Police and airport bomb squads need a remotely driven bomb disposal robot with an arm. It goes up to a suspect object while the crew stays behind cover. It must look at the object, lift or drag it away, or aim the squad's own water disruptor at it.

It works in terminals, stairwells, aircraft steps and car parks, in rain and grit. It travels in an ordinary van. The crew steers by radio or by a control cable. One stop button must halt the wheels and the arm and leave the cameras live. The disruptor's firing line must stay apart from the rest, with its own key.

A small engineering firm with a general machine and sheet shop will build it and repair it for years, so spares must be easy to get or make. It is a premium product: reliability comes before cost, but special tooling cannot be paid back.

| Need | Target or limit |
|---|---|
| Number | 20 a year |
| Load in the jaws | 5 kg |
| Reach with that load, level ground | pick up from the ground 1.0 m ahead of the running gear |
| Slope on which the arm still works, at less reach | 10° |
| Stairs, up and down | 170 mm rise, 280 mm going |
| Speed on the flat | at least 2.5 km/h |
| Width | at most 700 mm |
| Length, arm folded | at most 1.5 m |
| Height, ready to travel | at most 1.8 m |
| Mass | at most 120 kg |
| Jaw opening | at least 140 mm; must also hold pipes of 50 to 65 mm |
| Control cable | at least 80 m, wound by the robot |
| Work on one charge | 2 h of mixed duty |
| Supply | 24 V, to suit the squads' chargers |
| Disruptor to be carried | 3.5 kg; two feet 198 mm apart, each with two M6 threads 30 mm apart |

## Design

**What the brief loads most**

Three cases size the machine: 5 kg at full stretch, a 170 × 280 mm stair, and the tipping that both cause. I plan for 95 kg, but a count piece by piece comes to about 109 kg. All sums below use the heavier figure, 1,069 N.

**Getting up a stair**

| Option | At the brief's limits | Verdict |
|---|---|---|
| Four plain wheels | At a friction of 0.6, a wheel climbs only 0.14 of its radius by its own grip | Loses |
| Tracks | Must span two stair noses, 2 × 328 mm; belts and drums made to order for 20 a year | Loses on spares |
| Four clusters of three wheels | 200 mm bought wheels on a 138 mm radius; the cluster tumbles over the step | Chosen |

Each cluster has a sun gear of 54 teeth, idlers of 33 and wheel pinions of 18. The wheels turn three times as fast as the sun and in the same direction, so two thirds of the sun's torque pushes the carrier forward. When a wheel is blocked, the carrier tumbles without a clutch. A step-down gear would push it backward.

One 350 W gearmotor a side drives both suns through 13:19 chains. The wheels turn at 465°/s, which is 0.81 m/s on a 0.1 m radius. Slots let the motor move 23 mm to take up chain wear.

**Keeping it on its feet**

Free carriers tip about the front axle, 292 mm ahead of the middle. Locked carriers tip about the foremost tyres, at 411 mm. Ballast at the rear wall for the same gain would weigh 1,069 × 0.119 / 0.662 / 9.81 = 20 kg, which breaks the mass limit. So each front carrier gets a disc brake that holds 2 × 0.35 × 3,500 N × 0.044 m = 108 N m. I estimate the need at 88 N m for the two together. The computer checks the arm's angles and a tilt sensor, and stops any move that would tip the robot.

On stairs the arm is the counterweight, laid forward and parallel to the flight. Tumbling the rear clusters takes an estimated 221 N m at the suns. The motors are rated for 32 N m a side at the wheels, so they give 2 × 32 × 3 = 192 N m at the suns, and twice that at peak.

**An arm moved by screws**

The upper arm is 685 mm long. From elbow to the load in the jaws is 1.22 m. Stretched out, the load hangs 1.77 m from the shoulder. The load asks 87 N m there, and the arm's own estimated mass with the disruptor about 200 more. About the turret's axis, 113 mm further back, the sum is about 320 N m. A gearbox for 290 N m in the joint would be heavy and would need its own brake. Screw actuators with brakes sit along the arm instead.

| Axis | Needed | Given |
|---|---|---|
| Shoulder | 290 N m | 6 kN × 95 mm = 570 forward; × 72 mm = 430 folded; I count on 380 |
| Elbow | about 150 N m | 4 kN × 59 mm = 236 at its shortest lever |
| Wrist pitch | about 24 N m | 14 × 56/24 = 33; I count on 32 |
| Turret on 10° | 320 × sin 10° = 56 N m | 78 |
| Each finger | 5 kg held by friction | 45 N m / 2 / 0.11 m = 205 N, enough from a friction of 49 / (2 × 205) = 0.12 |

The upper arm is a 90 × 60 × 2.5 mm tube. The elbow's cheek and lever raise the forearm above the elbow axis, so it folds over the upper arm.

The turret turns on a crossed roller bearing. Eight M5 screws on a 65 mm circle hold it, the hardest pulled by 4 × 320 / (8 × 0.065) = 2.5 kN. A 12 mm plate on four hull lugs takes this load, not the 2 mm deck. A worm with a 4.8° helix slews the turret, and the same worm closes the gripper. It holds by itself only while friction stays above about 0.08. That depends on the grease, and if it fails, the jaws can drop a suspect object, or the arm can swing on a slope. So the motors of turret, gripper and wrist pitch each have a spring brake, which closes when the power goes. I size the brakes as if the worms had no friction:

| Axis | Needed at the motor's output | Brake |
|---|---|---|
| Turret on 10° | 56 / 64 = 0.9 N m | 3 N m |
| Gripper | 45 / 40 = 1.1 N m | 6 N m |
| Wrist pitch | 24 × 24/56 = 10.3 N m | 16 N m |

Each brake takes the last 14 mm of its motor's can. In the wrist's bore the gripper's motor therefore ends 7.5 mm ahead of the slip ring, which leaves room for the leads.

**How twenty a year are made**

No moulds or castings pay at this number.

| Pieces | Material | Process, and what it asks |
|---|---|---|
| Hull, forearm box | aluminium 5052-H32 | laser, fold, weld; open bends |
| Carrier cases and lids | aluminium 6061-T6 | milled from plate; 6.5 mm inside corners, gear centres bored in one set-up |
| Upper arm, turret | aluminium 6061-T6 | tube, turned and cut pieces, welded; bearing seats bored after welding |
| Suns, idlers, wheel shafts | 16MnCr5 | turned, hobbed, case-hardened; seats ground |
| Carrier hubs, shoulder and elbow pins | aluminium 7075-T6 | turned |
| Wrist, gripper, jaws | aluminium 6061-T6 | milled |
| Worms, finger shafts, drive links | 42CrMo4 | turned or laser-cut |
| Camera hood, grease pan, belt guard | PA12 | sintered; no tooling |
| Seals under covers | closed-cell EPDM foam | cut from sheet |

Wheels, motors, actuators, chains, bearings, callipers, cameras and the bronze worm wheels are bought. The worm wheels come throated to suit the worm.

**Leads, stop and firing line**

Three leads climb through the turret's hollow centre and loop round the shoulder hub. Two of them go on to plugs at the elbow, so the forearm comes off complete. The stop button opens a contactor that feeds the motors of wheels, brakes, arm and reel, while a converter keeps computer and cameras live. The firing line has its own fuse, key and cable. A reel with a level wind holds 100 m of cable. The crew can also steer by radio, through two aerials on the rear lid; its range is to be tested.

**Building and servicing**

The order is: welded hull, clusters and chains, reel, battery tray, deck with turret, electronics, arm, tool mount, mast, wheels. The deck is split. The rear lid opens for batteries, electronics and chains with the arm in place. One screw releases a wheel.

**Check against the brief**

| Target | Verdict |
|---|---|
| 5 kg | Every axis in the table above has margin; to be tested |
| Ground reach 1.0 m | Geometry gives 1.32 m; stability to be tested |
| 10° slope | Slewing torque suffices; reduced load chart to be tested |
| Stairs | To be tested |
| 2.5 km/h | Met, 2.9 |
| Width 700 mm | Met, 598 |
| Length 1.5 m | Met, about 1.31 |
| Height 1.8 m | Met, 1.60 |
| 120 kg | 95 planned, 109 counted; to be weighed |
| Jaws 140 mm; pipes 50 to 65 | Met: 2 × 110 × (sin 35° + sin 9°) = 161; the padded V takes 40 to 75 |
| Cable 80 m | Met, 100 less five turns |
| 2 h | 24 V × 22 Ah = 528 Wh, or 264 W on average before battery losses; the draw of the mixed duty has to be worked out, then tested |
| 24 V | Two 12 V lead-acid batteries in series; whether the squads' chargers suit them has to be asked |
| Disruptor | Met, bolted to two saddles 198 mm apart, each with two M6 screws 30 mm apart |
| Stop button, separate firing line | Provided in the wiring; to be tested |
| Rain and grit | To be tested |
| Cost | Not costed |
| Spares | Not shown; sources and delivery times are to be settled, above all for the worm wheels |

Weak spots, of which the second and the last stay open:

- To the side, 5 kg is allowed only to about 0.8 m from the turret's axis.
- Tumbling on stairs runs the motors at 221 / 192 = 1.15 times their rating. Their heating over a long flight must be worked out before release.
- The robot must stand still with its brakes on for far loads.
- The wrist axle is exactly as long as its stack, so its clamping depends on accurate facing. So is the shoulder pin. Both must be made shorter, as the elbow pin is by 1 mm.

The spring brakes are still to be tested: before release, jaws and arm must hold 5 kg on a 10° slope with the power off.

design.py (build123d, millimetres) builds the pieces and their assembly, and ends with product, the parts list, where each made piece names the folder of its shop programs. Its other words: bodies: what moves as one, the first standing still; joins: how the copies of a body hold; joints: a tree, each at 0 in the pose drawn; stops: copies that meet at the end of a range; loops: pins that close a linkage; couples: gears, screws, belts and cables; rolls: how it runs on the floor; cables: drawn only; order: each copy with the way it comes from, and how far; show: about six seconds of the product at work; along: threaded on before the wire is fixed; yearly: how many are made in a year; spec: the ratings, loads, sizes and flows of such a product; drives: what moves each axis; tools: tool points with their payload. Part 1 of 6:

FILE: design.py
"""Bomb disposal robot: four tri-star wheel clusters, a turret, a two-link arm with wrist and gripper, a tether reel and a mast."""

import math
from contextlib import contextmanager
from functools import cache

from build123d import *


def polar(r, angle, centre=(0, 0)):
    return centre[0] + r * math.cos(math.radians(angle)), centre[1] + r * math.sin(math.radians(angle))


def bolt_circle(d, count, start=0, centre=(0, 0)):
    return [polar(d / 2, start + 360 * k / count, centre) for k in range(count)]


def centre_distance(pitch, links, small, large):
    """Of two toothed wheels in a chain or belt."""
    free = links - (small + large) / 2
    return pitch / 4 * (free + math.sqrt(free ** 2 - 2 * ((large - small) / math.pi) ** 2))


def both_sides(points):
    """The points and their mirror images across the x axis."""
    return [(x, side * y) for x, y in points for side in (-1, 1)]


# Standard parts. Bearings: bore, outside, width. Screws: pitch, clearance hole, key size.
BEARINGS = {"6002": (15, 32, 9), "6004": (20, 42, 12), "6007": (35, 62, 14), "6205": (25, 52, 15), "6804": (20, 32, 7), "6810": (50, 65, 7), "6901": (12, 24, 6),
            "6910": (50, 72, 12), "7000": (10, 26, 8), "7002": (15, 32, 9)}
PITCH = {3: 0.5, 4: 0.7, 5: 0.8, 6: 1, 8: 1.25, 10: 1.5, 12: 1.75}
CLEAR = {3: 3.4, 4: 4.5, 5: 5.5, 6: 6.6, 8: 9, 10: 11}
CAP_HEAD = {3: 5.5, 4: 7, 5: 8.5, 6: 10, 8: 13}
BUTTON_HEAD = {3: 5.7, 4: 7.6, 5: 9.5, 6: 10.5, 8: 14}
KEY_SIZE = {3: 2.5, 4: 3, 5: 4, 6: 5, 8: 6, 10: 8}
SUNK_HEAD = 2.24  # ISO 10642 head, in diameters
KEY_DEPTH = {4: (2.5, 1.8), 5: (3, 2.3), 6: (3.5, 2.8)}  # DIN 6885 keyways, in shaft and hub
CLIP_GROOVE_D, CLIP_T = 47, 2  # DIN 471, 50 x 2
CLINCH_HOLE = 5.4  # for M4 clinch nuts
PANEL_THREAD, VENT_THREAD = 16, 25  # sockets, switches and aerials, M16 x 1.5; vents, M25 x 1.5
EDGE, MILLED_CORNER = 0.5, 6.5  # lead-in chamfer; inside radius
DOWEL_PRESS, DOWEL_SLIP = 0.03, 0.02  # reamed under and over a dowel's size
RING_FLOAT = 0.05  # of each outer ring from its shoulder, where a tube keeps two inner rings apart
MODULE, BACKLASH = 2, 0.15

# Wheels
TYRE_D, TYRE_W, TYRE_BLOCKS, TREAD_DEPTH = 200, 76, 36, 4
RIM_D, RIM_SEAT_D, RIM_W, RIM_T = 104, 88, 68, 2.5
HALF_TRACK = 261
WHEEL_SEAT_D, WHEEL_HUB = 16, (240, 270)  # keyed hub, from the centre plane
WHEEL_CAP = [(3.3, 0), (20, 0, EDGE), (20, 6, 2), (3.3, 6)]

# Clusters; z runs outward from the robot's centre plane
SUN_TEETH, IDLER_TEETH, PINION_TEETH = 54, 33, 18  # a step-up of three: a blocked wheel tumbles the carrier at a friction of 0.6, which keeps the sun under 110 N m
IDLER_R = MODULE * (SUN_TEETH + IDLER_TEETH) / 2
CLUSTER_R = IDLER_R + MODULE * (IDLER_TEETH + PINION_TEETH) / 2
AXLE_Z = TYRE_D / 2 + CLUSTER_R / 2
ARMS = (90, 210, 330)
CASE_Z, CASE_H, CASE_FLOOR, CASE_WALL, CASE_CORNER = 180, 28, 3, 3, 27
CASE_TAPER, CASE_WAIST_R = 15, 150  # a three-armed star, whose waists stay 20 clear of a stair's nose
CASE_WAIST_AT = (CLUSTER_R * math.sin(math.radians(CASE_TAPER)) + CASE_CORNER + CASE_WAIST_R) / math.cos(math.radians(30 - CASE_TAPER))
CASE_BOSS_H, CASE_PAD_H, CASE_SEAT_Z, CASE_RING_D, CASE_RIB_W = 12, 8, 3, 88, 10
LID_Z, LID_T, LID_RIB_H, LID_BOSS_D, LID_BOSS_H = CASE_Z + CASE_H, 2.5, 9, 50, 21
SEAL_BOSS_D, SEAL_BOSS_H = 41, 6  # the boss's end, round its lip seal
LID_CORD, LID_GROOVE, LID_GROOVE_IN = 1.5, (2, 1.1), 1.9  # the O-ring's cord; its groove's width and depth, and how far that lies from the edge
EAR_R, EAR_OUT, EARS_ALONG = 4.5, 2.5, (22, 84)  # the lid's screws stand outside the seal


def beside_arm(arm, side, along, out):
    """A place by a flank of the carrier's arm, measured from the arm's round end."""
    return polar(along, arm + side * (180 - CASE_TAPER), polar(CASE_CORNER + out, arm + side * (90 - CASE_TAPER), polar(CLUSTER_R, arm)))


LID_SCREWS = [polar(CLUSTER_R + CASE_CORNER + EAR_OUT, arm) for arm in ARMS] + [beside_arm(arm, side, along, EAR_OUT) for arm in ARMS for side in (-1, 1) for along in EARS_ALONG]
IDLER_PIN_D, IDLER_PIN_L, IDLER_PIN_BORE, IDLER_PIN_HOLE, IDLER_BUSH_D, IDLER_BUSH_L, IDLER_HUB_R = 12, 30, 8, 11.94, 14, 15, 10
IDLER_JOURNAL_D = IDLER_PIN_D - 0.03  # ground to f7, for a wrapped bush to ISO 3547
IDLER_PIN = [(IDLER_PIN_BORE / 2, 0), (IDLER_JOURNAL_D / 2, 0, 1), (IDLER_JOURNAL_D / 2, IDLER_PIN_L, 1), (IDLER_PIN_BORE / 2, IDLER_PIN_L)]
GEAR_Z, GEAR_W, GEAR_WEB = CASE_Z + 14, 12, 3  # case-hardened: 1140 MPa on the pinion's flanks at 110 N m on the sun, 1500 at the motor's peak
HUB_BOLTS, AXLE_BOLTS = bolt_circle(64, 6), bolt_circle(90, 6)
HOUSING_Z, HOUSING_L, HOUSING_D, HOUSING_FLANGE, V_RING_W = 122, 56, 75, 30, 9
AXLE_HOUSING = [(36, 0, EDGE), (40.5, 0, EDGE), (40.5, HOUSING_FLANGE - 8), (51, HOUSING_FLANGE - 8, EDGE), (51, HOUSING_FLANGE, EDGE), (HOUSING_D / 2, HOUSING_FLANGE), (HOUSING_D / 2, HOUSING_L, EDGE),
                (32.5, HOUSING_L, EDGE), (32.5, HOUSING_L - 7), (30.5, HOUSING_L - 7), (30.5, HOUSING_L - 10), (34, HOUSING_L - 14), (34, 12), (36, 12)]
HUB_Z, HUB_PILOT_D, HUB_FLANGE_D, HUB_FLANGE_T = 116, 54, 78, 5
HUB_SHOULDER, HUB_L = HOUSING_Z + HOUSING_L - HUB_Z, CASE_Z + CASE_PAD_H + HUB_FLANGE_T - HUB_Z
CARRIER_HUB = [(18.5, 0), (25, 0, EDGE), (25, 3.85), (CLIP_GROOVE_D / 2, 3.85), (CLIP_GROOVE_D / 2, 6), (25, 6), (25, HUB_SHOULDER), (HUB_PILOT_D / 2 - 0.02, HUB_SHOULDER, EDGE),
               (HUB_PILOT_D / 2 - 0.02, HUB_L - HUB_FLANGE_T), (HUB_FLANGE_D / 2, HUB_L - HUB_FLANGE_T, EDGE), (HUB_FLANGE_D / 2, HUB_L, EDGE), (22, HUB_L, EDGE), (22, 15), (21, 14), (21, 2), (18.5, 2)]
BRAKE_DISC_D, BRAKE_DISC_T, BRAKE_DISC_Z, BRAKE_GAP = 104, 2.5, 111.2, 0.2  # a disc brake holds each front carrier at any angle, which moves the tipping line from the axle to the foremost tyres
BRAKE_DOGS, DOG_W, DOG_PLAY, DOG_R, DOG_RELIEF = 4, 8, 0.04, 20.5, 3.6  # the disc floats on these, between the slots' floors and a circlip
BRAKE_HUB_END, BRAKE_CLIP, DOG_FLOOR = (z - HUB_Z for z in (104, BRAKE_DISC_Z - BRAKE_GAP - 0.1, BRAKE_DISC_Z + BRAKE_DISC_T + BRAKE_GAP + 0.1))
BRAKE_HUB = [(20, BRAKE_HUB_END, EDGE), (25, BRAKE_HUB_END, EDGE), (25, BRAKE_CLIP - 2.15), (CLIP_GROOVE_D / 2, BRAKE_CLIP - 2.15), (CLIP_GROOVE_D / 2, BRAKE_CLIP), (25, BRAKE_CLIP),
             *CARRIER_HUB[2:], (18.5, 0), (20, 0)]  # the carrier's hub, carried on over the sprocket's boss
CALLIPER_WAY, CALLIPER_SCREWS, BRAKE_PAD, BRAKE_PAD_R = 150, both_sides([(82, 17)]), (15, 30, 3), 44  # 2 x 0.35 x 3.5 kN on this radius hold 108 N m; the load chart asks 88 of the two together
BRAKE_BOLTS = [polar(y, CALLIPER_WAY + 90, polar(x, CALLIPER_WAY)) for x, y in CALLIPER_SCREWS]
SUN_Z, SUN_KEYS = 87, [(15, 25), (106.5, 25)]  # keys: middle and length
SUN_SHAFT = [(4, 0), (10, 0, EDGE), (10, 43), (11.8, 43, 0.3), (11.8, 46), (10, 49), (10, 86), (11.8, 89), (11.8, 92, 0.3), (10, 92), (10, 128, EDGE), (4, 128)]
SUN_GEAR = [(10, -15, EDGE), (15.5, -15, EDGE), (15.5, 0), (SUN_TEETH + MODULE, 0), (SUN_TEETH + MODULE, GEAR_W), (15.5, GEAR_W), (15.5, 13), (11.8, 13), (11.8, 14), (10, 14, 0.3)]
IDLER = [(IDLER_BUSH_D / 2, -1.7, EDGE), (IDLER_HUB_R, -1.7), (IDLER_HUB_R, 0), (IDLER_TEETH + MODULE, 0), (IDLER_TEETH + MODULE, GEAR_W), (IDLER_HUB_R, GEAR_W), (IDLER_HUB_R, 13.7),
         (IDLER_BUSH_D / 2, 13.7, EDGE)]
SUN_WEB, IDLER_WEB, WEB_FILLET = (15.5, 47), (IDLER_HUB_R, 26), 0.5  # radii; a tooth's depth of rim stays under the roots
SUN_WINDOWS, IDLER_WINDOWS = (bolt_circle(66, 6, 30), 26), (bolt_circle(37, 6), 13)  # lightening holes
WHEEL_SHAFT_Z, WHEEL_SHAFT_L, PINION_SPAN, WHEEL_KEY = CASE_Z + CASE_SEAT_Z, 86, (10.5, 23.5), (71, 20)
WHEEL_SHAFT = [(5.5, 0), (7.5, 0, EDGE), (7.5, 9), (10, 9), (10, PINION_SPAN[0]), (PINION_TEETH + MODULE, PINION_SPAN[0]), (PINION_TEETH + MODULE, PINION_SPAN[1]), (13, PINION_SPAN[1]), (13, 25),
               (10, 25), (10, WHEEL_HUB[0] - WHEEL_SHAFT_Z, 0.8), (WHEEL_SEAT_D / 2 - 0.01, WHEEL_HUB[0] - WHEEL_SHAFT_Z), (WHEEL_SEAT_D / 2 - 0.01, WHEEL_SHAFT_L, EDGE), (0, WHEEL_SHAFT_L), (0, 50), (5.5, 50)]

# Chain drive, 08B-1
CHAIN_PITCH, CHAIN_LINKS, CHAIN_ROLLER, CHAIN_PLATE_H, CHAIN_INSIDE, CHAIN_OUTSIDE, CHAIN_PIN_D, CHAIN_PIN_L = 12.7, 64, 8.51, 11.8, 7.75, 14.5, 4.45, 17
MOTOR_TEETH, AXLE_TEETH, SPROCKET_T, SPROCKET_L, SPROCKET_HUB_D, SPROCKET_TIP = 13, 19, 7.2, 28, 38, 2.4
SPROCKET_R = {teeth: CHAIN_PITCH / 2 / math.sin(math.pi / teeth) for teeth in (MOTOR_TEETH, AXLE_TEETH)}
CHAIN_SPAN, CHAIN_SLOPE = centre_distance(CHAIN_PITCH, CHAIN_LINKS, MOTOR_TEETH, AXLE_TEETH), 16.5
AXLE_X, MOTOR_Z = polar(CHAIN_SPAN, CHAIN_SLOPE, (0, AXLE_Z))
CHAIN_WRAP = 90 + math.degrees(math.asin((SPROCKET_R[AXLE_TEETH] - SPROCKET_R[MOTOR_TEETH]) / CHAIN_SPAN))  # half of what it lies round the axle's sprocket
CHAIN_RUN = CHAIN_SPAN * math.sin(math.radians(CHAIN_WRAP)) / CHAIN_PITCH  # in links
CHAIN_START = (90 + CHAIN_SLOPE - CHAIN_WRAP) * MOTOR_TEETH / 360  # links from the top of the motor's sprocket to the upper run
SUN_LEAN = (90 + CHAIN_SLOPE - CHAIN_WRAP - (CHAIN_START + CHAIN_RUN) * 360 / AXLE_TEETH) % (360 / AXLE_TEETH)  # the axle's sprocket is turned so far into its chain
DRIVE_FACE_Y, DRIVE_BOX, DRIVE_MOTOR_D, DRIVE_MOTOR_L, DRIVE_SPIGOT_D = 72, 92, 68, 200, 40
DRIVE_BOLT_X, DRIVE_BOLT_PITCH = 40, 26  # the middle and the lower holes are used: their screws stand between the chains' runs, where a key reaches them
DRIVE_HOLES = [(x, k * DRIVE_BOLT_PITCH) for x in (-DRIVE_BOLT_X, DRIVE_BOLT_X) for k in (-1, 0, 1)]
BRACKET_W, BRACKET_ROOT_W, BRACKET_T, BRACKET_TOP, BRACKET_NECK, BRACKET_RAIL = 124, 220, 5, 306, 290, (150, 28)  # the wall tapers from its root to its neck; rail: half its length, height
BRACKET_TIE_X, BRACKET_TIE_HALF, BRACKET_TIE_W, BRACKET_TIE_T = 55, 91, 14, 3  # two straps join the brackets' tops, so that the chains' overhung pull can't lean or twist them
BRACKET_TIE_SCREWS = both_sides([(0, BRACKET_TIE_HALF)])
CHAIN_TAKE_UP = (-13, 10)  # the motor's way in its slots; it takes up a whole pitch of chain, and then an offset link shortens that
WEAR_STRIP, WEAR_STRIP_AT = (40, 42, 1), (128, 101)  # on the floor, under each lower run
BRACKET_FEET, BUFFER_PLACES = both_sides([(x, 58) for x in (-142, -46, 46, 142)]), both_sides([(-45, 104), (22, 104)])

# Hull
HULL_REAR, HULL_FRONT, HULL_HALF, FLOOR_Z, POD_Z, CREASE_Z, WALL_TOP, TUMBLEHOME = -370, 350, 155, 156, 112, 300, 388, 5
SIDE_T, BELLY_T = 3, 2.5
HULL_LINE = [(HULL_REAR, WALL_TOP), (HULL_REAR, 165), (-335, POD_Z), (-225, POD_Z), (-150, FLOOR_Z), (150, FLOOR_Z), (225, POD_Z), (322, POD_Z), (HULL_FRONT, 158), (HULL_FRONT, WALL_TOP)]
DECK_Z, DECK_T, SKIRT_Z, SKIRT_Y, GASKET_T, GASKET_SQUEEZE = 393.5, 2, 366, 152.5, 3, 1
DECK_UNDER = DECK_Z - DECK_T
RIM_HALF, RIM_WIDTH, RIM_FRAME_T, RIM_TOP = 144.2, 18, 6, DECK_UNDER - GASKET_T + GASKET_SQUEEZE
RIM_NOTCH = (9, 79)  # depth and half width; the batteries lift straight out through it
DECK_SEAM, SEAM_GAP, STOP_RING_D = 48, 1, 9  # the lid behind the seam comes off for batteries, electronics and chains
DECK_SCREWS, LID_PANEL_SCREWS = (both_sides([(DECK_SEAM + pitch * k + math.copysign(9, pitch), 134) for k in range(4)] + [end]) for pitch, end in ((93.5, (338, 62)), (-132, (-358, 90))))
DECK_BAR_SCREWS, LID_BAR_SCREWS = (both_sides([(DECK_SEAM + x, 48), (DECK_SEAM + x, 112)]) for x in (9, -9))
AXLE_PLATE, AXLE_PLATE_T = [(-88, -5, 8), (-50, -54, 10), (35, -54, 10), (56, -10, 10), (56, 108, 10), (-70, 108, 4), (-88, 93, 4)], 3
SIDE_BRACKET_Z, SIDE_BRACKET_T, SIDE_BRACKET_X, SIDE_BRACKET_HOLLOW = 250, 22, 28, 12
SIDE_BRACKET = [(0, -58, 5), (58, 4, 10), (71, 50, 3), (-71, 50, 3), (-58, 4, 10)]
SIDE_BRACKET_SCREWS, HANDLE_Z, HANDLE_D, HANDLE_L = [(-29, -10), (29, -10)], 36, 10, 100
SIDE_BAR = [(0, -64), (HANDLE_D / 2, -64, EDGE), (HANDLE_D / 2, 64, EDGE), (0, 64)]
FRONT_CAMERA = (-95, 310)  # y, z
AERIALS = [(-300, -84, 110), (-300, 84, 150)]  # x, y, height
SOCKETS, STOP_BUTTON, KEY_SWITCH = [(-255, -100), (-290, -35), (-290, 20)], (-332, -104), (-250, 100)
CHARGE_SOCKET, ARMING_SWITCH = (-332, 104), (-236, 58)  # on the lid
VENT_BORE, AIR_OUTLET, AIR_INLET = 20, (-330, 28), (-102, 250)  # 3.1 cm2 each, as EN 62485-2 asks for these batteries; on the lid; y and z in the rear wall

# Batteries and electronics
BATTERY, BATTERY_X, BATTERY_TRAY_T, STRAP_W = (181, 76, 167), -266, 2, 25
BATTERY_Z = FLOOR_Z + BELLY_T + BATTERY_TRAY_T
BATTERY_TRAY_FEET, BATTERY_TRAY_BOLTS = both_sides([(-130, 28)]), [(-60, 215), (60, 215)]
BUFFER_D, BUFFER_H, BUFFER_THREAD, TRAY_T = 15, 10, 4.5, 1.5
TRAY_Z, TRAY_X, TRAY_HALF = BRACKET_TOP + BUFFER_H, (-165, 105), 122
BOARD, BOARD_T, BOARD_SPACER = (150, 76), 1.6, 8
BOARD_HOLES = both_sides([(-70, 33), (70, 33)])
BOARD_SUPPLY, BOARD_BUS, BOARD_LINK, BOARD_SPARE, BOARD_SWITCH = (-66, 12), (-66, -14), (66, 12), (66, -14), (44, -30)  # its plugs
BOARD_CHANNELS = [(-42 + 28 * k, 30) for k in range(4)]
BOARD_ON_TRAY, BOARD_IN_FOREARM = (-86, -48), (461, 91)
TRAY_UNITS = {"Traction controller": ((52, -40), (96, 84, 32)), "Computer": ((-108, 36), (104, 72, 38)), "Converter": ((-128, 98), (60, 40, 20)),
              "Contactor": ((48, 29), (40, 44, 22)), "Fuse block": ((-14, 29), (70, 46, 26)), "Tilt sensor": ((-32, 76), (44, 36, 20)), "Firing unit": ((-100, -103), (80, 30, 24))}  # centre, size
UNIT_SCREWS = {name: [(x - size[0] / 2 + 8, y), (x + size[0] / 2 - 8, y)] for name, ((x, y), size) in TRAY_UNITS.items()}
TRAY_WINDOWS = [(-144, -76, -28, -20), (24, -70, 80, -10), (-138, 12, -78, 60), (36, 62, 94, 108)]  # corners; air rises through them

# Worm, shared by turret and gripper
# The wheels are bought, hobbed with a throat to suit this worm, so that they touch it along lines: 240 MPa at the turret's rated torque and 330 at its peak (DIN 3996)
WORM_HELIX, WORM_D, WORM_MIDDLE, WORM_THREAD_L, WORM_L, WORM_SCREW_Z = 4.8, 24, 48, 36, 92, 13
WORM_MODULE = MODULE / math.cos(math.radians(WORM_HELIX))
WORM_LEAD, WORM_ROOT_D = math.pi * WORM_MODULE, WORM_D - 2.5 * MODULE
WORM_GROOVE = WORM_LEAD / 2 - 2.5 * MODULE * math.tan(math.radians(20)) + BACKLASH  # width at the root
WORM_SHIM, THROAT_DEPTH = (22, 32, 1), 0.5  # DIN 988 rings under the motor's flange, made up until the worm floats by 0.05 or less; how far the wheel's faces stand over its throat
WORM_JOURNAL = WORM_SHIM[2] + BEARINGS["7002"][2]
WORM = [(4, 0, EDGE), (7.5, 0, EDGE), (7.5, WORM_JOURNAL), (9.2, WORM_JOURNAL), (9.2, WORM_MIDDLE - WORM_THREAD_L / 2), (WORM_D / 2 + MODULE, WORM_MIDDLE - WORM_THREAD_L / 2 + 4),
        (WORM_D / 2 + MODULE, WORM_MIDDLE + WORM_THREAD_L / 2 - 4), (9.2, WORM_MIDDLE + WORM_THREAD_L / 2), (9.2, WORM_L - 9, EDGE), (7, WORM_L - 9), (7, WORM_L - 8), (5, WORM_L - 8),
        (5, WORM_L, EDGE), (0, WORM_L), (0, 20), (4, 20)]
MOTOR_FLANGE_T, MOTOR_BRAKE_L = 4, 14  # a spring brake takes the end of a motor's can
GEAR_MOTORS = {36: dict(gear=39.5, can=57, shaft=20, boss=22, bolts=28, screw=3, deep=7), 42: dict(gear=50, can=67, shaft=22, boss=25, bolts=32, screw=4, deep=8)}
WORM_BOX, WORM_BOX_BOLTS = (78, 54, 36), both_sides([(-46, 20), (-8, 20)])  # worm gearmotor of wrist and reel

# Turret
TURRET_X, FOOT_Z, FOOT_H, FOOT_D, FOOT_TOP_D = 179, 396, 40, 246, 202
FOOT_TOP = FOOT_Z + FOOT_H
SLEW, SLEW_Z, SLEW_INNER_BOLTS, SLEW_OUTER_BOLTS = (55, 120, 15), 407, bolt_circle(65, 8, 22.5), bolt_circle(105, 8, 22.5)
SPINDLE_BOLTS, SPINDLE_HOLE, SPINDLE_PILOT_D = bolt_circle(39, 6), 6.5, 30
SPINDLE_DOWELS, SPINDLE_DOWEL = [polar(20, angle) for angle in (30, 90, 210, 330)], (6, 16)  # in each face, and they fit one way only; they carry the slewing torque, 1.9 kN each at its peak
TURRET_FOOT = [(FOOT_D / 2 - 4, 0), (FOOT_D / 2, 0, 1), (FOOT_D / 2, 9), (FOOT_D / 2 - 5, 12), (FOOT_TOP_D / 2 + 3, FOOT_H - 6), (FOOT_TOP_D / 2, FOOT_H, 1), (SPINDLE_PILOT_D / 2, FOOT_H, 1),
               (SPINDLE_PILOT_D / 2, 27, EDGE), (46, 27), (46, 26), (SLEW[1] / 2, 26), (SLEW[1] / 2, 24, EDGE), (FOOT_TOP_D / 2 + 3, 24), (FOOT_D / 2 - 4, 6)]
PLUG_T, PLUG_SQUEEZE, SLIT = 6, 1.6, 0.8  # of the rubber plugs that leads pass
HARNESS = {"arm": (8, (0, 6)), "lift": (6, (-5.5, -4.5)), "tool": (5, (5, -5))}  # the leads up the arm: diameter, place in the spindle
FOOT_POCKET = (81, 54, 150, 30, 6)  # beside the cheeks: radius, ends, width, skin
SLEW_SPIGOT_L = DECK_T + 5  # through the deck into the stiffener, where it sets the worm's centre distance
SLEW_SEAT = [(25.5, -SLEW_SPIGOT_L), (SLEW[0] / 2 - 0.01, -SLEW_SPIGOT_L, EDGE), (SLEW[0] / 2 - 0.01, 0), (39, 0, EDGE), (39, SLEW_Z - DECK_Z, EDGE), (SLEW[0] / 2 - 0.01, SLEW_Z - DECK_Z),
             (SLEW[0] / 2 - 0.01, SLEW_Z - DECK_Z + 3, EDGE), (25.5, SLEW_Z - DECK_Z + 3)]
TURRET_TEETH, TURRET_WHEEL_W, TURRET_WORM_Z = 64, 12, 357
TURRET_WORM_Y = (WORM_D + WORM_MODULE * TURRET_TEETH) / 2
TURRET_WHEEL_WEB = (26, 56, 5)  # radii and thickness
WHEEL_DOWEL_HOLE = 6.1  # drilled by the wheel's maker, with room for the scatter of their places; the screws clamp the wheel, so it has no free play
TURRET_WINDOWS, HOME_FLAG = (bolt_circle(82, 8), 26), polar(51, -112.5)
SPINDLE_Z = TURRET_WORM_Z + TURRET_WHEEL_W / 2
SPINDLE_L = FOOT_Z + 27 - SPINDLE_Z
SPINDLE = [(12, -5, EDGE), (SPINDLE_PILOT_D / 2 - 0.02, -5, EDGE), (SPINDLE_PILOT_D / 2 - 0.02, 0), (25, 0, EDGE), (25, SPINDLE_L, EDGE), (SPINDLE_PILOT_D / 2 - 0.02, SPINDLE_L),
           (SPINDLE_PILOT_D / 2 - 0.02, SPINDLE_L + 5, EDGE), (12, SPINDLE_L + 5, EDGE)]
STIFFENER_T, STIFFENER_SCREWS = 12, both_sides([(-75, 117), (75, 117)])  # it spans the hull on four lugs, and the deck's sheet bears none of the arm
STIFFENER_END, HULL_LUG_T, HULL_LUG_TIP, HULL_LUG_FOOT = [(88, -125, 6), (100, -50, 40), (100, 50, 40), (88, 125, 6)], 12, 109, 340
STIFFENER_BAY = [(-52, -125, 6), (-30, -76, 12), (30, -76, 12), (52, -125, 6)]  # between the two lugs that have no worm beside them
STIFFENER_Z = DECK_UNDER - STIFFENER_T
BRACKET_SHIM_T = 0.5  # picked to bring the worm into the middle of its wheel's throat
WORM_BASE, WORM_BASE_T = TURRET_WORM_Z - STIFFENER_Z + BRACKET_SHIM_T, 5.5
WORM_FLANGE = [(-35, WORM_BASE), (19, WORM_BASE), (19, 32), (-35, 32)]
WORM_BRACKET_SCREWS, WORM_FLANGE_SCREWS = [(-25, 22), (-25, 47), (-25, 72)], [(-26, -8), (-22, 24), (13, 26)]
WORM_BRACKET_DOWELS = [(8, 20), (8, 74)]  # in line with the worm's thrust
PAN_WALL, PAN_D, PAN_FLOOR, PAN_HOLE = 1.6, 138, 342, 26  # keeps the grease on the worm and off the electrics
PAN_SUMP, PAN_SCREWS = (-58, 50, 53, 114, 323), [*[polar(78, angle) for angle in (-135, -45, 150)], (59, 96)]  # sump: rear, front, inner and outer side, floor

# Shoulder and upper arm; x runs along the arm, y to its rear, z to the near side
SHOULDER, UPPER_L, UPPER_ANGLE = (292, 529), 685, 136
BEAM_H, BEAM_W, BEAM_WALL, BEAM_CORNER = 90, 60, 2.5, 10
SHOULDER_HUB_D, CHEEK_Z, CHEEK_T, CAP_D, CAP_T, CAP_HOLLOW = 96, 35, 12, 100, 13, 9
SHOULDER_LAND, ELBOW_LAND, PITCH_LAND = 19, 21, 13  # from the middle plane to the bearings of these three pivots
SHOULDER_HUB = [(31, -33, EDGE), (SHOULDER_HUB_D / 2, -33, 1), (SHOULDER_HUB_D / 2, 33, 1), (31, 33, EDGE), *[(r, side * (SHOULDER_LAND - RING_FLOAT)) for r, side in ((31, 1), (28.5, 1), (28.5, -1), (31, -1))]]
SHOULDER_TUBE, ELBOW_TUBE, PITCH_TUBE = ([(bore_ / 2 + 0.1, -half, EDGE), (outside / 2, -half, 0.3), (outside / 2, -1), (collar / 2, -1), (collar / 2, 1), (outside / 2, 1), (outside / 2, half, 0.3), (bore_ / 2 + 0.1, half, EDGE)]
                                         for bore_, outside, collar, half in ((35, 40, 56.4, SHOULDER_LAND), (25, 31, 45.4, ELBOW_LAND), (15, 19, 25.4, PITCH_LAND)))  # they take the end screws' pull past the balls; the collar centres each for its pin
SHOULDER_PIN = [(0, -47), (17.49, -47, 1), (17.49, 47, 1), (0, 47)]
CHEEK_BORE, SHOULDER_HUB_HOLES = 43, (bolt_circle(79, 10), 11)
SHOULDER_SPACER = [(17.52, 0, 0.3), (CHEEK_BORE / 2 - 0.02, 0, 1), (CHEEK_BORE / 2 - 0.02, 14, 0.3), (17.52, 14, 0.3)]  # it goes in through the cheek, over the pin
SHOULDER_CAP = [(4.5, 0), (CAP_D / 2, 0, EDGE), (CAP_D / 2, CAP_T, 2), (4.5, CAP_T)]
HORN_PIN, HORN_R, HORN_Z, HORN_T, HORN_BASE, HORN_WEB_L = (144, 573), 17, 12, 8, (81, 246), 120
CHEEK_BASE, STAY_FOOT, STAY_T, CLEVIS_PIN_D = (210, 266), (212, 460), 5, 12
LIFT_PIN, ELBOW_ANCHOR, LUG_T, STUD_D = (632, 70), (100, 60), 12, 16
SHOULDER_RANGE, ELBOW_RANGE, TURRET_RANGE, PITCH_RANGE = (-112, 0), (-10, 110), (-115, 115), (0, 180)
STAIR_POSE = {"shoulder": -75, "elbow": 110, "wrist pitch": 110}  # the arm is the counterweight on stairs and banks, and lies parallel to the flight
STROKES, SWINGS = {"lift": (-5, 260), "elbow": (-235, 25)}, {"lift": (-8, 0.5), "elbow": (-114, 9)}
LIFT_DRIVE = dict(gearbox=(40, 72), motor=(46, 84), motor_at=(0, 45), rod=405, nose=420)  # the rod comes in as far as the gearbox, and 70 of it stay guided
ELBOW_DRIVE = dict(gearbox=(76, 112), motor=(42, 110), motor_at=(38, -22), rod=330, nose=432)  # likewise, 54
BEAM_CABLE_HOLE, LIFT_LEAD_AT, BEAM_DRAIN = (72, 25), (420, 15), (32, 6)  # in its front, its far side and its rear
BARREL_CABLE_HOLE, BARREL_CABLE_WAYS, BARREL_LANES = 22, (12, 180), {"arm": -16, "tool": 16}  # every hole on the leads' way passes their plugs; they leave the barrel at the back

# Elbow and forearm; x runs along the forearm from the elbow axis, y upward, z to the near side
FORE_ANGLE, FORE_LOW, FORE_HIGH, FORE_HALF, FORE_T = -27, 41, 141, 40, 2
FORE_ROOT, FORE_STEP, FORE_ROOT_HIGH, FORE_CHIN, FORE_TIP, FORE_TOP_END, FORE_BOTTOM_START = -25, 142, 169, 668, 898, 796, 52
BARREL_D, BARREL_HALF, BARREL_POCKET = 124, 36, (31, 58, 4)  # pocket: radii and half the web
BARREL = [(26, -BARREL_HALF, EDGE), (BARREL_D / 2, -BARREL_HALF, 1), (BARREL_D / 2, BARREL_HALF, 1), (26, BARREL_HALF, EDGE),
          *[(r, side * (ELBOW_LAND - RING_FLOAT)) for r, side in ((26, 1), (23, 1), (23, -1), (26, -1))]]
ROOT_BOSSES, ROOT_BOSS_D = [(27, 98), (112, 72), (112, 140)], 20
ELBOW_CHEEK_R, ELBOW_CHEEK_T, ELBOW_CHEEK_SKIN, LEVER_T, CRANK, CRANK_ANGLE, ACTUATOR_Z = 66, 22, 3, 12, 135, 207, -76
ELBOW_PIN = [(0, -51.5), (12.49, -51.5, 1), (12.49, 56.5, 1), (0, 56.5)]  # 1 shorter than its stack
STUD_SEAT, STUD_COLLARS = 20.2, [-ACTUATOR_Z - 10.1 - face for face in (BEAM_W / 2 + LUG_T, FORE_HALF + LEVER_T)]  # the collars carry the actuator's eyes out
STUD_SPIGOT_L = LUG_T - 1  # shorter than the thinnest plate, so that the washer always draws the collar tight
ANCHOR_STUD, LEVER_STUD = ([(0, -STUD_SPIGOT_L), (STUD_D / 2 - 0.015, -STUD_SPIGOT_L, EDGE), (STUD_D / 2 - 0.015, 0), (16, 0, EDGE), (16, collar, 3), (STUD_D / 2 - 0.015, collar),
                            (STUD_D / 2 - 0.015, collar + STUD_SEAT, EDGE), (0, collar + STUD_SEAT)] for collar in STUD_COLLARS)
ELBOW_SHIM, ELBOW_SPACER_T = (25, 35, 0.5), 3.5  # DIN 988 rings make the stack up to the welded forearm's width
ELBOW_SPACER = [(12.55, 0), (16.5, 0), (16.5, ELBOW_SPACER_T, 0.3), (12.55, ELBOW_SPACER_T, EDGE)]
WASHER_T = 6
PIN_WASHER = [(4.5, 0), (14, 0, EDGE), (14, WASHER_T, EDGE), (4.5, WASHER_T)]
NOSE_T, NOSE_SCREWS = 6, [(628, 121), (721, 121), (815, 124), (628, 60)]
NOSE_BLANKS = [(758, 56), (773, 56), (813, 81)]  # threads for fittings in the near plate, closed by short screws
NOSE_Z = FORE_HALF - FORE_T - NOSE_T
BOARD_COVER, BOARD_WINDOW, BOARD_COVER_SCREWS = (176, 72, 2), (156, 46), both_sides([(-70, 30), (70, 30)])  # under the arm's board
COVER_RING_D, FORE_DRAIN = 8, (327, 8)
BULKHEADS = {"Rear bulkhead": (332, {"arm": (8, (106, -6)), "elbow": (6, (122, -20)), "camera": (5, (84, 10)), "tool": (5, (104, 22))}),
             "Front bulkhead": (594, {"wrist": (8, (72, 0)), "pitch": (6, (110, 0)), "tool": (5, (58, 20))})}  # they seal the board's room: x, and each lead's diameter, y and z
ELBOW_SOCKET_Y, WRIST_LEAD_AT, WRIST_LEAD_CLIPS, CLIP_REACH = 146, (668, 84), NOSE_SCREWS[1:3], 11  # the forearm unplugs at the elbow; the wrist's lead is led to the pitch axis on the far side
HOOD = [(-44, FORE_ROOT_HIGH), (30, FORE_ROOT_HIGH), (44, 184, 6), (56, 204, 4), (54, 257, 3), (-23, 266, 8), (-23, 224, 4), (-42, 212, 10)]
HOOD_HALF, HOOD_SCREWS, CAMERA_BOX, CAMERA_AT = 25, both_sides([(-8, 31), (20, 31)]), (56, 44, 42), (-8, 230)
CAMERA_PLUG, CAMERA_PLUG_AT, CAMERA_PLUG_RISE, CAMERA_LEAD_AT, CAMERA_SLOT = (12, 34), (-26, 187, HOOD_HALF + 7), 33, (40, 234), 8

# Tool mount
SADDLES, SADDLE_T, SADDLE_TOP, SADDLE_LEG, SADDLE_HALF, TIE_Z, TOOL_Z = (362, 560), 12, 206, 92, 58, 49, 90
TOOL_BOLTS, RAIL_PLACES, RAIL_SIZE, STRAP_T, TIE_STUD_L = (TOOL_Z - 15, TOOL_Z + 15), [(-46, 168), (46, 168)], 16, 12, 90
RAIL_L, SADDLE_LOCK_Y = SADDLES[1] - SADDLES[0] - SADDLE_T, 126
TOOL_CENTRE, TOOL_TILT, TOOL_KNOB_AT = (480, 280), 2, (14, 51)

# Wrist; x runs toward the fingers from the pitch axis, the roll axis lies at y = -ROLL_OFFSET
WRIST_AXIS, WRIST_ANGLE, ROLL_OFFSET = (838, 64), -76, 88
PITCH_TEETH, PITCH_PINION_TEETH, PITCH_GEAR_W, PITCH_PINION_WAY = 56, 24, 8, 146
PITCH_PINION_AT = polar(MODULE * (PITCH_TEETH + PITCH_PINION_TEETH) / 2, PITCH_PINION_WAY, WRIST_AXIS)
PITCH_MOTOR_BOLTS = [(PITCH_PINION_AT[0] + x, PITCH_PINION_AT[1] + y) for x, y in WORM_BOX_BOLTS]
WRIST_HALF, WRIST_TOP, WRIST_BOTTOM, WRIST_BACK, WRIST_HUB_R = 22, -24, 89.5, -112, 38
PITCH_BOLTS = [polar(28, angle) for angle in (0, 60, 120, 180)]
PITCH_GEAR = [(13, 0, EDGE), (PITCH_TEETH + MODULE, 0), (PITCH_TEETH + MODULE, PITCH_GEAR_W), (13, PITCH_GEAR_W, EDGE)]
PITCH_GUARD = [(13, 0, EDGE), (PITCH_TEETH + MODULE, 0, EDGE), (PITCH_TEETH + MODULE, PITCH_GEAR_W, 2), (13, PITCH_GEAR_W, EDGE)]
GUARD_HOLLOW = (36, 54, 5)  # radii and depth
PITCH_PINION = [(6, 0, EDGE), (12, 0), (12, 2), (PITCH_PINION_TEETH + MODULE, 2), (PITCH_PINION_TEETH + MODULE, 11), (6, 11, EDGE)]
NOSE_BORE, PITCH_FLANGE_T = 20, 2
PITCH_BUSH_L = NOSE_Z + NOSE_T + PITCH_FLANGE_T - WRIST_HALF
PITCH_AXLE = [(0, -WRIST_HALF - PITCH_BUSH_L), (7.49, -WRIST_HALF - PITCH_BUSH_L, 1), (7.49, WRIST_HALF + PITCH_BUSH_L, 1), (0, WRIST_HALF + PITCH_BUSH_L)]
PITCH_SPACER = [(7.52, 0, 0.3), (NOSE_BORE / 2 - 0.03, 0, 0.8), (NOSE_BORE / 2 - 0.03, PITCH_BUSH_L - PITCH_FLANGE_T), (13, PITCH_BUSH_L - PITCH_FLANGE_T), (13, PITCH_BUSH_L), (7.52, PITCH_BUSH_L)]  # a flanged bush that goes in from outside
MOTOR_SPACER = [(2.75, 0), (6, 0), (6, NOSE_Z - WORM_BOX[2] / 2), (2.75, NOSE_Z - WORM_BOX[2] / 2)]
ROLL_TEETH, ROLL_PINION_TEETH, ROLL_MODULE = 76, 20, 1
ROLL_CENTRES = ROLL_MODULE * (ROLL_TEETH + ROLL_PINION_TEETH) / 2
ROLL_PLATE_T, ROLL_HOUSING_H, WRIST_CAP_T, WRIST_PLUG_X = 5, 33.5, 2, 0
ROLL_CHANNEL = (24, 20)  # the channel between the two motors' bores passes the roll motor's socket, and its plug from under the cap
ROLL_DOWELS, ROLL_DOWEL = both_sides([(44, 23)]), (4, 10)  # with the motor's pilot they set the gears' centres
RING_PLATE_T, RING_POSTS, RING_POST_L = 2, both_sides([(0, 13.5)]), 14  # the slip ring hangs under the cap, with room for its stator's wires to turn
ROLL_X = WRIST_BOTTOM + ROLL_PLATE_T
ROLL_SCREWS, ROLL_PLATE_SCREWS, WRIST_CAP_SCREWS = both_sides([(-29, 36), (29, 36)]), both_sides([(-18.5, 17), (24, 16.5)]), both_sides([(-18.5, 17), (24, 16.5)])  # about the roll axis
SLEEVE_X = ROLL_X + 0.5
ROLL_STACK, GRIPPER_X = SLEEVE_X + 15, SLEEVE_X + 41  # where the first bearing and the gripper begin
ROLL_SLEEVE = [(19, 0, EDGE), (25, 0, EDGE), (25, 3.85), (CLIP_GROOVE_D / 2, 3.85), (CLIP_GROOVE_D / 2, 6), (25, 6), (25, 33), (27, 33), (27, 35), (38, 35, EDGE), (38, 41, EDGE),
               (11.05, 41, 0.3), (11.05, 37), (19, 37)]
ROLL_GEAR = [(25.05, 0, 0.3), (ROLL_TEETH / 2 + ROLL_MODULE, 0), (ROLL_TEETH / 2 + ROLL_MODULE, 8), (27, 8), (27, 9), (25.05, 9, 0.3)]
ROLL_PINION = [(4, 0, 0.3), (ROLL_PINION_TEETH / 2 + ROLL_MODULE, 0), (ROLL_PINION_TEETH / 2 + ROLL_MODULE, 8), (8.5, 8), (8.5, 15, EDGE), (4, 15, 0.3)]
SLEEVE_SCREWS, SLEEVE_KEY = both_sides([(-31.5, 8), (31.5, 8)]), (10.5, 8)

# Gripper; x as on the wrist, y across the jaws
SECTOR_TEETH, SECTOR_W, SECTOR_SPAN = 40, 12, (-14, 48)
SECTOR_AT = (GRIPPER_X + WORM_MIDDLE, (WORM_D + WORM_MODULE * SECTOR_TEETH) / 2)
GUIDE_AT, LINK_L, LINK_T, LINK_Z, GRIP_RANGE = (226, 26), 110, 4, 27.5, (-9, 35)
GRIPPER_ROOM, GRIPPER_HALF = 19, 27
COVER_SCREWS = both_sides([(141.5, 22), (231, 14)])
JAW_L, TOOL_POINT, PAD_T, PAD_L, JAW_PIN = 96, 77, 4, 10, (GUIDE_AT[0] - SECTOR_AT[0], GUIDE_AT[1] - SECTOR_AT[1])
JAW_FACE = -SECTOR_AT[1] - LINK_L * math.sin(math.radians(GRIP_RANGE[0])) + PAD_T
JAW_VEE, VEE_DEPTH, VEE_FLANK = (55.5, 75.5), 5.5, 30  # the ends of its floor; a pipe of 40 to 75 lies on its two padded flanks
SECTOR_SHAFT = [(0, -31.3), (6, -31.3, EDGE), (6, -19), (7.8, -19), (7.8, -18), (10, -18), (10, -6), (8.015, -6), (8.015, 6), (7.8, 7), (7.8, 19), (6, 19), (6, 31.3, EDGE), (0, 31.3)]
SHAFT_SQUARE, SQUARE_PRESS = 9, 0.02  # the links are broached, and pressed on

# Reel and mast; x forward and y upward from the reel's axis, z to the near side
REEL_AXIS, REEL_HALF, REEL_PLATE_T = (-485, 329), 147, 5
REEL_FLANGE_D, REEL_FLANGE_T, DRUM_HALF, CORE_D, CORE_WALL, TETHER_D, TETHER_PACK_D = 204, 2, 118, 100, 1.5, 6, 174
TETHER_SLOT, GLUE_GAP = (54.5, 126, 162, 9), 0.15  # in the flange: radius, ends and width; round the hubs in the core
TIE_RODS, TIE_ROD_D = [(-76, 79), (-40, -108), (49, -104), (-115, -46), (86, 70)], 12
BELT_PITCH, BELT_TEETH, BELT_W, BELT_Z, PULLEY_TEETH, PULLEY_W = 3, 123, 9, -139.5, (30, 48), 12.6  # HTD 3M, from the drum to the level wind: it lays 6.25 a turn
PULLEY_R, BELT_SPAN, BELT_WAY = [teeth * BELT_PITCH / 2 / math.pi - 0.38 for teeth in PULLEY_TEETH], centre_distance(BELT_PITCH, BELT_TEETH, *PULLEY_TEETH), 181
WIND_AT, WIND_D, WIND_LEAD, WIND_HALF, WIND_END_D, WIND_NUT_D = polar(BELT_SPAN, BELT_WAY), 16, 10, 130, 12, 26  # the level wind's screw, which reverses its nut at each end
BELT_GUARD_H, BELT_GUARD_WALL, BELT_GUARD_LUG_T, BELT_GUARD_SCREWS = 16.2, 1.6, 4, both_sides([(BELT_SPAN / 2, 29)])  # it covers both runs up to the pulleys' middles
FAIRLEAD_W, FAIRLEAD_Z, FAIRLEAD_PRESS = 30, -95, 0.15
SHEAVE_AT, SHEAVE_D, SHEAVE_ROOT_D, SHEAVE_W = (TIE_RODS[3][0] - WIND_AT[0], TIE_RODS[3][1] - WIND_AT[1]), 42, 34, 10  # on the lower rod; the tether bends round it on a radius of 20
FORK_W, FORK_ROOF, FORK_NOSE, FORK_FLARE = SHEAVE_W + 0.4, SHEAVE_AT[1] + SHEAVE_D / 2 + 5.5, -26, 20  # the tether can't get over the sheave's rim, and leaves between flared cheeks
ROD_STOP = (TIE_ROD_D - 0.15, 22, 16)
WIND_CAP_HOLE, WIND_CAP_T = 28, 5
WIND_CAP = [(12, -REEL_PLATE_T, 0.3), (WIND_CAP_HOLE / 2 - 0.1, -REEL_PLATE_T, 0.3), (WIND_CAP_HOLE / 2 - 0.1, 0), (22, 0), (22, WIND_CAP_T, 1), (7, WIND_CAP_T, EDGE), (7, 2), (9.5, 2), (9.5, 1), (12, 1)]
REEL_PLATE = [(-88, 94, 12), (-166, 0, 22), (-122, -58, 10), (-48, -120, 14), (58, -116, 14), (106, -48), (106, 82, 6), (84, 94, 6)]
REEL_FOOT, REEL_BEND, REEL_BOLTS = (-44, 33, 106), 3, [(-30, 118), (20, 118)]  # the folded foot: its ends and free edge; its radius in thicknesses; bolts
REEL_MOTOR_WAY = -127
REEL_MOTOR_BOLTS = [polar(y, REEL_MOTOR_WAY + 90, polar(x, REEL_MOTOR_WAY)) for x, y in WORM_BOX_BOLTS]
DRUM_SCREWS, STUB_SCREWS, DRUM_HUB_T, DRIVE_HUB_L, DRIVE_HUB_SCREW = bolt_circle(72, 4, 45), bolt_circle(34, 6), 7, 15, 9
TETHER_CLAMP_R, TETHER_CLAMP_SCREWS, TETHER_CLAMP_H = 38, both_sides([(0, 6)]), 7  # outside the near flange, where a spanner reaches it; the last five turns stay on the core
TETHER_PLUG_R, TETHER_CLIP_R, ROTOR_LEAD_HOLE = 46, 33, (6, 6)  # the tether's plug and its clip's screw; height and size of the hole from there to the slip ring
FLANGE_SCREWS = DRUM_SCREWS + [(x, y - TETHER_CLAMP_R) for x, y in TETHER_CLAMP_SCREWS] + [(TETHER_CLIP_R, 0)]
REEL_BLANK, MAST_BRACKET_EYE = (-63, -11), (70, 152)  # a spare thread in the near plate, closed by a short screw; for a cable tie
IDLE_HUB = [(18, -DRUM_HUB_T), (CORE_D / 2 - CORE_WALL - GLUE_GAP, -DRUM_HUB_T, 1), (CORE_D / 2 - CORE_WALL - GLUE_GAP, 0), (25, 0), (25, 22, EDGE), (21, 22, EDGE), (21, 10), (18, 10)]

DRIVE_HUB = [(6, -DRUM_HUB_T, EDGE), (CORE_D / 2 - CORE_WALL - GLUE_GAP, -DRUM_HUB_T, 1), (CORE_D / 2 - CORE_WALL - GLUE_GAP, 0), (25, 0), (25, 2), (16, 2), (16, DRIVE_HUB_L, EDGE), (6, DRIVE_HUB_L, EDGE)]
STUB_AXLE = [(6.25, -24), (10, -24, EDGE), (10, -12), (12.9, -12), (12.9, 0), (22, 0), (22, 4, 1), (6.25, 4, EDGE)]
COLLAR_L = REEL_HALF - WIND_HALF
ROD_COLLAR = [(WIND_END_D / 2 + 0.05, 0, 0.3), (12, 0, EDGE), (12, 4), (22, 4, 1), (22, COLLAR_L - 1, 1), (7.8, COLLAR_L - 1), (7.8, COLLAR_L), (WIND_END_D / 2 + 0.05, COLLAR_L, 0.3)]
LEG_T, GUIDE_WIRE_D, GUIDE_WIRE_AT, GUIDE_WIRE_L, GUIDE_WIRE_R, GUIDE_WIRE_TAIL = 4, 8, (2, -186), 135, 14, 30
LEG_PIVOT, LEG_SLOT_R, LEG_SWING, LEG_HOLE, LEG_STAND_OFF = (-6, -70), 34, 110, 6.2, 10  # the floor swings the leg up as the hull pitches, past the level wind's cap
LEG_PINS, PRONG_D, PRONG_L, PRONGS = [LEG_PIVOT, polar(LEG_SLOT_R, -90, LEG_PIVOT)], 6, 85, (-150, -164)
MAST_D, MAST_WALL, MAST_L, MAST_RAKE, MAST_FOOT, MAST_DROP, MAST_BAND_AT, MAST_COLLAR_AT = 40, 1.5, 1150, 3, (-70, 82), 70, 197, 900
MAST_BRACKET_T, MAST_BRACKET_SCREWS, SOCKET_H, SOCKET_R, SOCKET_SCREWS = 8, [(62, 74), (10, 66)], 84, 26, [(44, 20), (44, 64)]
SOCKET_LOCK, SOCKET_TAIL, SOCKET_SET_SCREW = (72, 42), 14, 20
GROMMETS = {"Beam grommet": (BEAM_CABLE_HOLE[1], 19, BEAM_WALL), "Forearm grommet": (BEAM_CABLE_HOLE[1], 19, FORE_T)}  # hole, bore, wall
MAST_COLLAR = [(MAST_D / 2 + 0.2, 0, EDGE), (25, 0, 2), (25, 30, 2), (MAST_D / 2 + 0.2, 30, EDGE)]


# ---------------------------------------------------------------- sketches and features that many pieces share

def outline(corners, plane=Plane.XY):
    """A polygon; a third number rounds that corner."""
    with BuildSketch(plane) as sketch:
        Polygon(*[corner[:2] for corner in corners], align=None)
        for x, y, *radius in corners:
            if radius:
                fillet(sketch.vertices().sort_by_distance((x, y, 0))[0], radius[0])
    return sketch.sketch


def wrapped(circles, plane=Plane.XY):
    """The outline that runs anticlockwise round circles (x, y, r); r is negative in a hollow and 0 at a sharp corner."""
    ways = [math.degrees(math.atan2(b[1] - a[1], b[0] - a[0]) - math.asin((b[2] - a[2]) / math.dist(a[:2], b[:2]))) - 90 for a, b in zip(circles, circles[1:] + circles[:1])]
    with BuildSketch(plane) as sketch:
        with BuildLine():
            for k, (x, y, r) in enumerate(circles):
                come, go, after = ways[k - 1], ways[k], circles[(k + 1) % len(circles)]
                sweep = (go - come) % 360 if r > 0 else -((come - go) % 360)
                if r:
                    ThreePointArc(polar(r, come, (x, y)), polar(r, come + sweep / 2, (x, y)), polar(r, go, (x, y)))
                Line(polar(r, go, (x, y)), polar(after[2], go, after[:2]))
        make_face()
    return sketch.sketch


def folded(line, thickness, plane, inside=1):
    """The section of a folded sheet that lies to the left of a line; inside radii are given in thicknesses."""
    ways = [math.degrees(math.atan2(b[1] - a[1], b[0] - a[0])) for a, b in zip(line, line[1:])]
    right, left = [line[0]], [polar(thickness, ways[0] + 90, line[0])]
    for point, come, go in zip(line[1:], ways, ways[1:]):
        turn = (go - come + 180) % 360 - 180
        right.append((*point, thickness * (inside + (turn > 0))))
        left.append((*polar(thickness / math.cos(math.radians(turn / 2)), come + turn / 2 + 90, point), thickness * (inside + (turn < 0))))
    return outline(right + [line[-1], polar(thickness, ways[-1] + 90, line[-1])] + left[::-1], plane)


def sharp_corners(sketch):
    """The vertices at which an outline has a kink."""
    return [b.vertices().sort_by_distance(b @ 0)[0] for face in sketch.faces() for edges in [face.outer_wire().order_edges()]
            for a, b in zip(edges[-1:] + edges[:-1], edges) if (a % 1).get_angle(b % 0) > 1]


def chamfered(profile):
    """A turned profile (r, z), with a chamfer at each corner that has a third number."""
    points = []
    for k, (r, z, *size) in enumerate(profile):
        for other in (profile[k - 1], profile[(k + 1) % len(profile)]) if size else ():
            part = size[0] / math.dist((r, z), other[:2])
            points.append((r + (other[0] - r) * part, z + (other[1] - z) * part))
        if not size:
            points.append((r, z))
    return points


def turn(profile, mode=Mode.ADD):
    revolve(outline(chamfered(profile), Plane.XZ), Axis.Z, mode=mode)


def level(z):
    return Plane.XY.offset(z)


def underside(z):
    """A face that looks down; its y runs backward."""
    return Plane((0, 0, z), (1, 0, 0), (0, 0, -1))


def flipped(points):
    return [(x, -y) for x, y in points]


def discs(points, d, plane=Plane.XY):
    with BuildSketch(plane) as sketch:
        with Locations(*points):
            Circle(d / 2)
    return sketch.sketch


def bore(plane, points, steps):
    """Round holes from a face; steps are (d, depth) down their sides."""
    with BuildPart() as tool:
        turn([(0, 0), *[(d / 2, -depth) for d, depth in steps], (0, -steps[-1][1])])
    with Locations(*[plane.location * Pos(x, y) for x, y in points]):
        add(tool.part, mode=Mode.SUBTRACT)


def drill(plane, points, d, depth, lead_in=0):
    bore(plane, points, [(d + 2 * lead_in, 0), *([(d, lead_in)] if lead_in else []), (d, depth)])


def tap(plane, points, d, depth):
    """Blind threads, drilled three pitches deeper."""
    core = round(d - PITCH[d], 1)
    bore(plane, points, [(d, 0), (d, depth), (core, depth), (core, depth + 3 * PITCH[d])])


def countersink(plane, points, d, depth):
    bore(plane, points, [(SUNK_HEAD * d, 0), (CLEAR[d], (SUNK_HEAD * d - CLEAR[d]) / 2), (CLEAR[d], depth)])


def slots(points, length, width, angle=0, plane=Plane.XY):
    with BuildSketch(plane) as sketch:
        with Locations(*points):
            SlotOverall(length, width, rotation=angle)
    return sketch.sketch


def arc_slot(r, start, end, width, centre=(0, 0), plane=Plane.XY):
    with BuildSketch(plane) as sketch:
        SlotArc(Edge.make_three_point_arc(*[polar(r, angle, centre) for angle in (start, (start + end) / 2, end)]), width)
    return sketch.sketch


def key_seat(d, z, length, width):
    """A DIN 6885 A keyway on the +x side of a shaft."""
    extrude(slots([(0, z)], length, width, 90, Plane.YZ.offset(d / 2 - KEY_DEPTH[width][0])), width, mode=Mode.SUBTRACT)


def keyway(d, width):
    """A DIN 6885 keyway on the +x side of a hub's bore."""
    Box(d / 2 + KEY_DEPTH[width][1], width, 200, align=(Align.MIN, Align.CENTER, Align.CENTER), mode=Mode.SUBTRACT)


def tooth_gap(teeth, module, plane):
    """The gap after an involute tooth of 20 degrees that stands on +x."""
    pitch, pressure = module * teeth / 2, math.radians(20)
    base, root, tip = pitch * math.cos(pressure), pitch - 1.25 * module, pitch + 1.05 * module
    foot = max(base, root + 0.2 * module)

    def flank(r, side):
        angle = math.acos(min(base / r, 1))
        half = math.pi / 2 / teeth + BACKLASH * module / MODULE / 2 / pitch - math.tan(pressure) + pressure + math.tan(angle) - angle
        return 180 / teeth + side * math.degrees(half)

    with BuildSketch(plane) as sketch:
        with BuildLine():
            for side in (-1, 1):
                ThreePointArc(*[polar(r, flank(r, side)) for r in (foot, pitch, tip)])
            Polyline(*[polar(r, flank(foot, side)) for r, side in ((foot, -1), (root, -1), (root, 1), (foot, 1))])
            Polyline(polar(tip, flank(tip, -1)), polar(tip + module, flank(tip, 0)), polar(tip, flank(tip, 1)))
        make_face()
    return sketch.sketch


def cut_teeth(teeth, module, z0, z1):
    """Takes the tooth gaps out of a blank between two heights; the first tooth stands on +x."""
    with BuildPart() as gap:
        extrude(tooth_gap(teeth, module, level(z0)), z1 - z0, dir=(0, 0, 1))
    with PolarLocations(0, teeth):
        add(gap.part, mode=Mode.SUBTRACT)


def worm_gap(teeth, z, phase):
    """The gap that the worm's thread rolls out of its wheel, z off their middle plane."""
    pitch, slope, rise = WORM_MODULE * teeth / 2, math.tan(math.radians(20)), WORM_LEAD / 2 / math.pi

    def flank(out, side):
        r = math.hypot(out, z)
        along = side * (WORM_LEAD / 4 + (WORM_D / 2 - r) * slope) + rise * math.atan2(z, out)
        x, y = pitch + WORM_D / 2 - out, (out - WORM_D / 2) / (side * slope * out / r + rise * z / r ** 2)
        return polar(math.hypot(x, y), math.degrees(math.atan2(y, x) + (along - y) / pitch) + phase + 180 / teeth)

    root, tip = math.sqrt((WORM_D / 2 + 1.25 * MODULE) ** 2 - z * z), WORM_D / 2 - MODULE - THROAT_DEPTH
    with BuildSketch(level(z)) as sketch:
        with BuildLine():
            for side in (-1, 1):
                ThreePointArc(*[flank(out, side) for out in (root, (root + tip) / 2, tip)])
            feet = [flank(root, side) for side in (-1, 1)]
            Polyline(feet[0], *[polar(pitch + WORM_D / 2 - root, math.degrees(math.atan2(y, x))) for x, y in feet], feet[1])
            Polyline(flank(tip, -1), polar(pitch + 3 * MODULE, phase + 180 / teeth), flank(tip, 1))
        make_face()
    return sketch.sketch


def cut_throated_teeth(teeth, width, phase=0):
    """Of a worm wheel that stands on z = 0, for the right-handed worm; a tooth stands at that phase."""
    with BuildPart() as gap:
        loft([worm_gap(teeth, share * width, phase).face() for share in (-0.5, -0.25, 0, 0.25, 0.5)])
    revolve(discs([((WORM_MODULE * teeth + WORM_D) / 2, width / 2)], WORM_D - 2 * MODULE, Plane.XZ), Axis.Z, mode=Mode.SUBTRACT)
    with Locations(*[Pos(0, 0, width / 2) * Rot(0, 0, 360 * k / teeth) for k in range(teeth)]):
        add(gap.part, mode=Mode.SUBTRACT)


def web(radii, width, thickness):
    """Thins a wheel that stands on z = 0 from both faces."""
    (inner, outer), depth = radii, (width - thickness) / 2
    for face, floor in ((0, depth), (width, width - depth)):
        revolve(outline([(inner, face), (outer, face), (outer, floor, WEB_FILLET), (inner, floor, WEB_FILLET)], Plane.XZ), Axis.Z, mode=Mode.SUBTRACT)


def plain_turned(profile):
    with BuildPart() as piece:
        turn(profile)
    return piece.part


def tapped_pin(profile, thread, depth):
    """A pin with a thread in each end."""
    with BuildPart() as pin:
        turn(profile)
        tap(level(max(p[1] for p in profile)), [(0, 0)], thread, depth)
        tap(underside(min(p[1] for p in profile)), [(0, 0)], thread, depth)
    return pin.part


def rod(d, length):
    return [(0, 0), (d / 2, 0), (d / 2, length), (0, length)]


# ---------------------------------------------------------------- standard parts

def hexagon(across, plane):
    with BuildSketch(plane) as sketch:
        RegularPolygon(across / 2, 6, major_radius=False)
    return sketch.sketch


@cache
def screw(standard, d, length):
    """Socket screws: ISO4762 cap, ISO7380 button, ISO10642 countersunk, ISO4026 set screw."""
    tip = [(0, -length), (d / 2, -length, min(0.12 * d, 0.6))]
    head, top, key = {"ISO4762": lambda: ([(d / 2, 0), (CAP_HEAD[d] / 2, 0), (CAP_HEAD[d] / 2, d, 0.1 * d)], d, KEY_SIZE[d]),
                      "ISO7380": lambda: ([(d / 2, 0), (BUTTON_HEAD[d] / 2, 0), (BUTTON_HEAD[d] / 2, 0.08 * d), (0.4 * BUTTON_HEAD[d], 0.34 * d), (0.42 * d, 0.55 * d)], 0.55 * d, 0.62 * d),
                      "ISO10642": lambda: ([(d / 2, (1 - SUNK_HEAD) * d / 2), (SUNK_HEAD * d / 2, 0)], 0, 0.62 * d),
                      "ISO4026": lambda: ([(d / 2, 0)], 0, d / 2)}[standard]()
    with BuildPart() as piece:
        turn([*tip, *head, (0, top)])
        extrude(hexagon(key, level(top)), -0.45 * d, mode=Mode.SUBTRACT)
    return piece.part


def hexagon_bolt(d, length):
    """ISO 4017."""
    with BuildPart() as piece:
        turn([(0, -length), (d / 2, -length, 0.12 * d), (d / 2, 0), (0, 0)])
        extrude(hexagon(CAP_HEAD[d], Plane.XY), 0.7 * d)
    return piece.part


@cache
def shoulder_screw(d, length, thread, thread_length):
    """The shoulder ends on z = 0."""
    with BuildPart() as piece:
        turn([(0, -thread_length), (thread / 2, -thread_length, EDGE), (thread / 2, 0), (d / 2 - 0.02, 0), (d / 2 - 0.02, length), (0.75 * d, length), (0.75 * d, length + 0.75 * d, EDGE), (0, length + 0.75 * d)])
        extrude(hexagon(d / 2, level(length + 0.75 * d)), -0.45 * d, mode=Mode.SUBTRACT)
    return piece.part


@cache
def nut(d, across, height, collar=0):
    """A hexagon nut; a lock nut has a collar with a nylon ring."""
    with BuildPart() as piece:
        extrude(hexagon(across, Plane.XY), height)
        extrude(discs([(0, 0)], across - 0.5), height + collar)
        Hole(d / 2)
    return piece.part
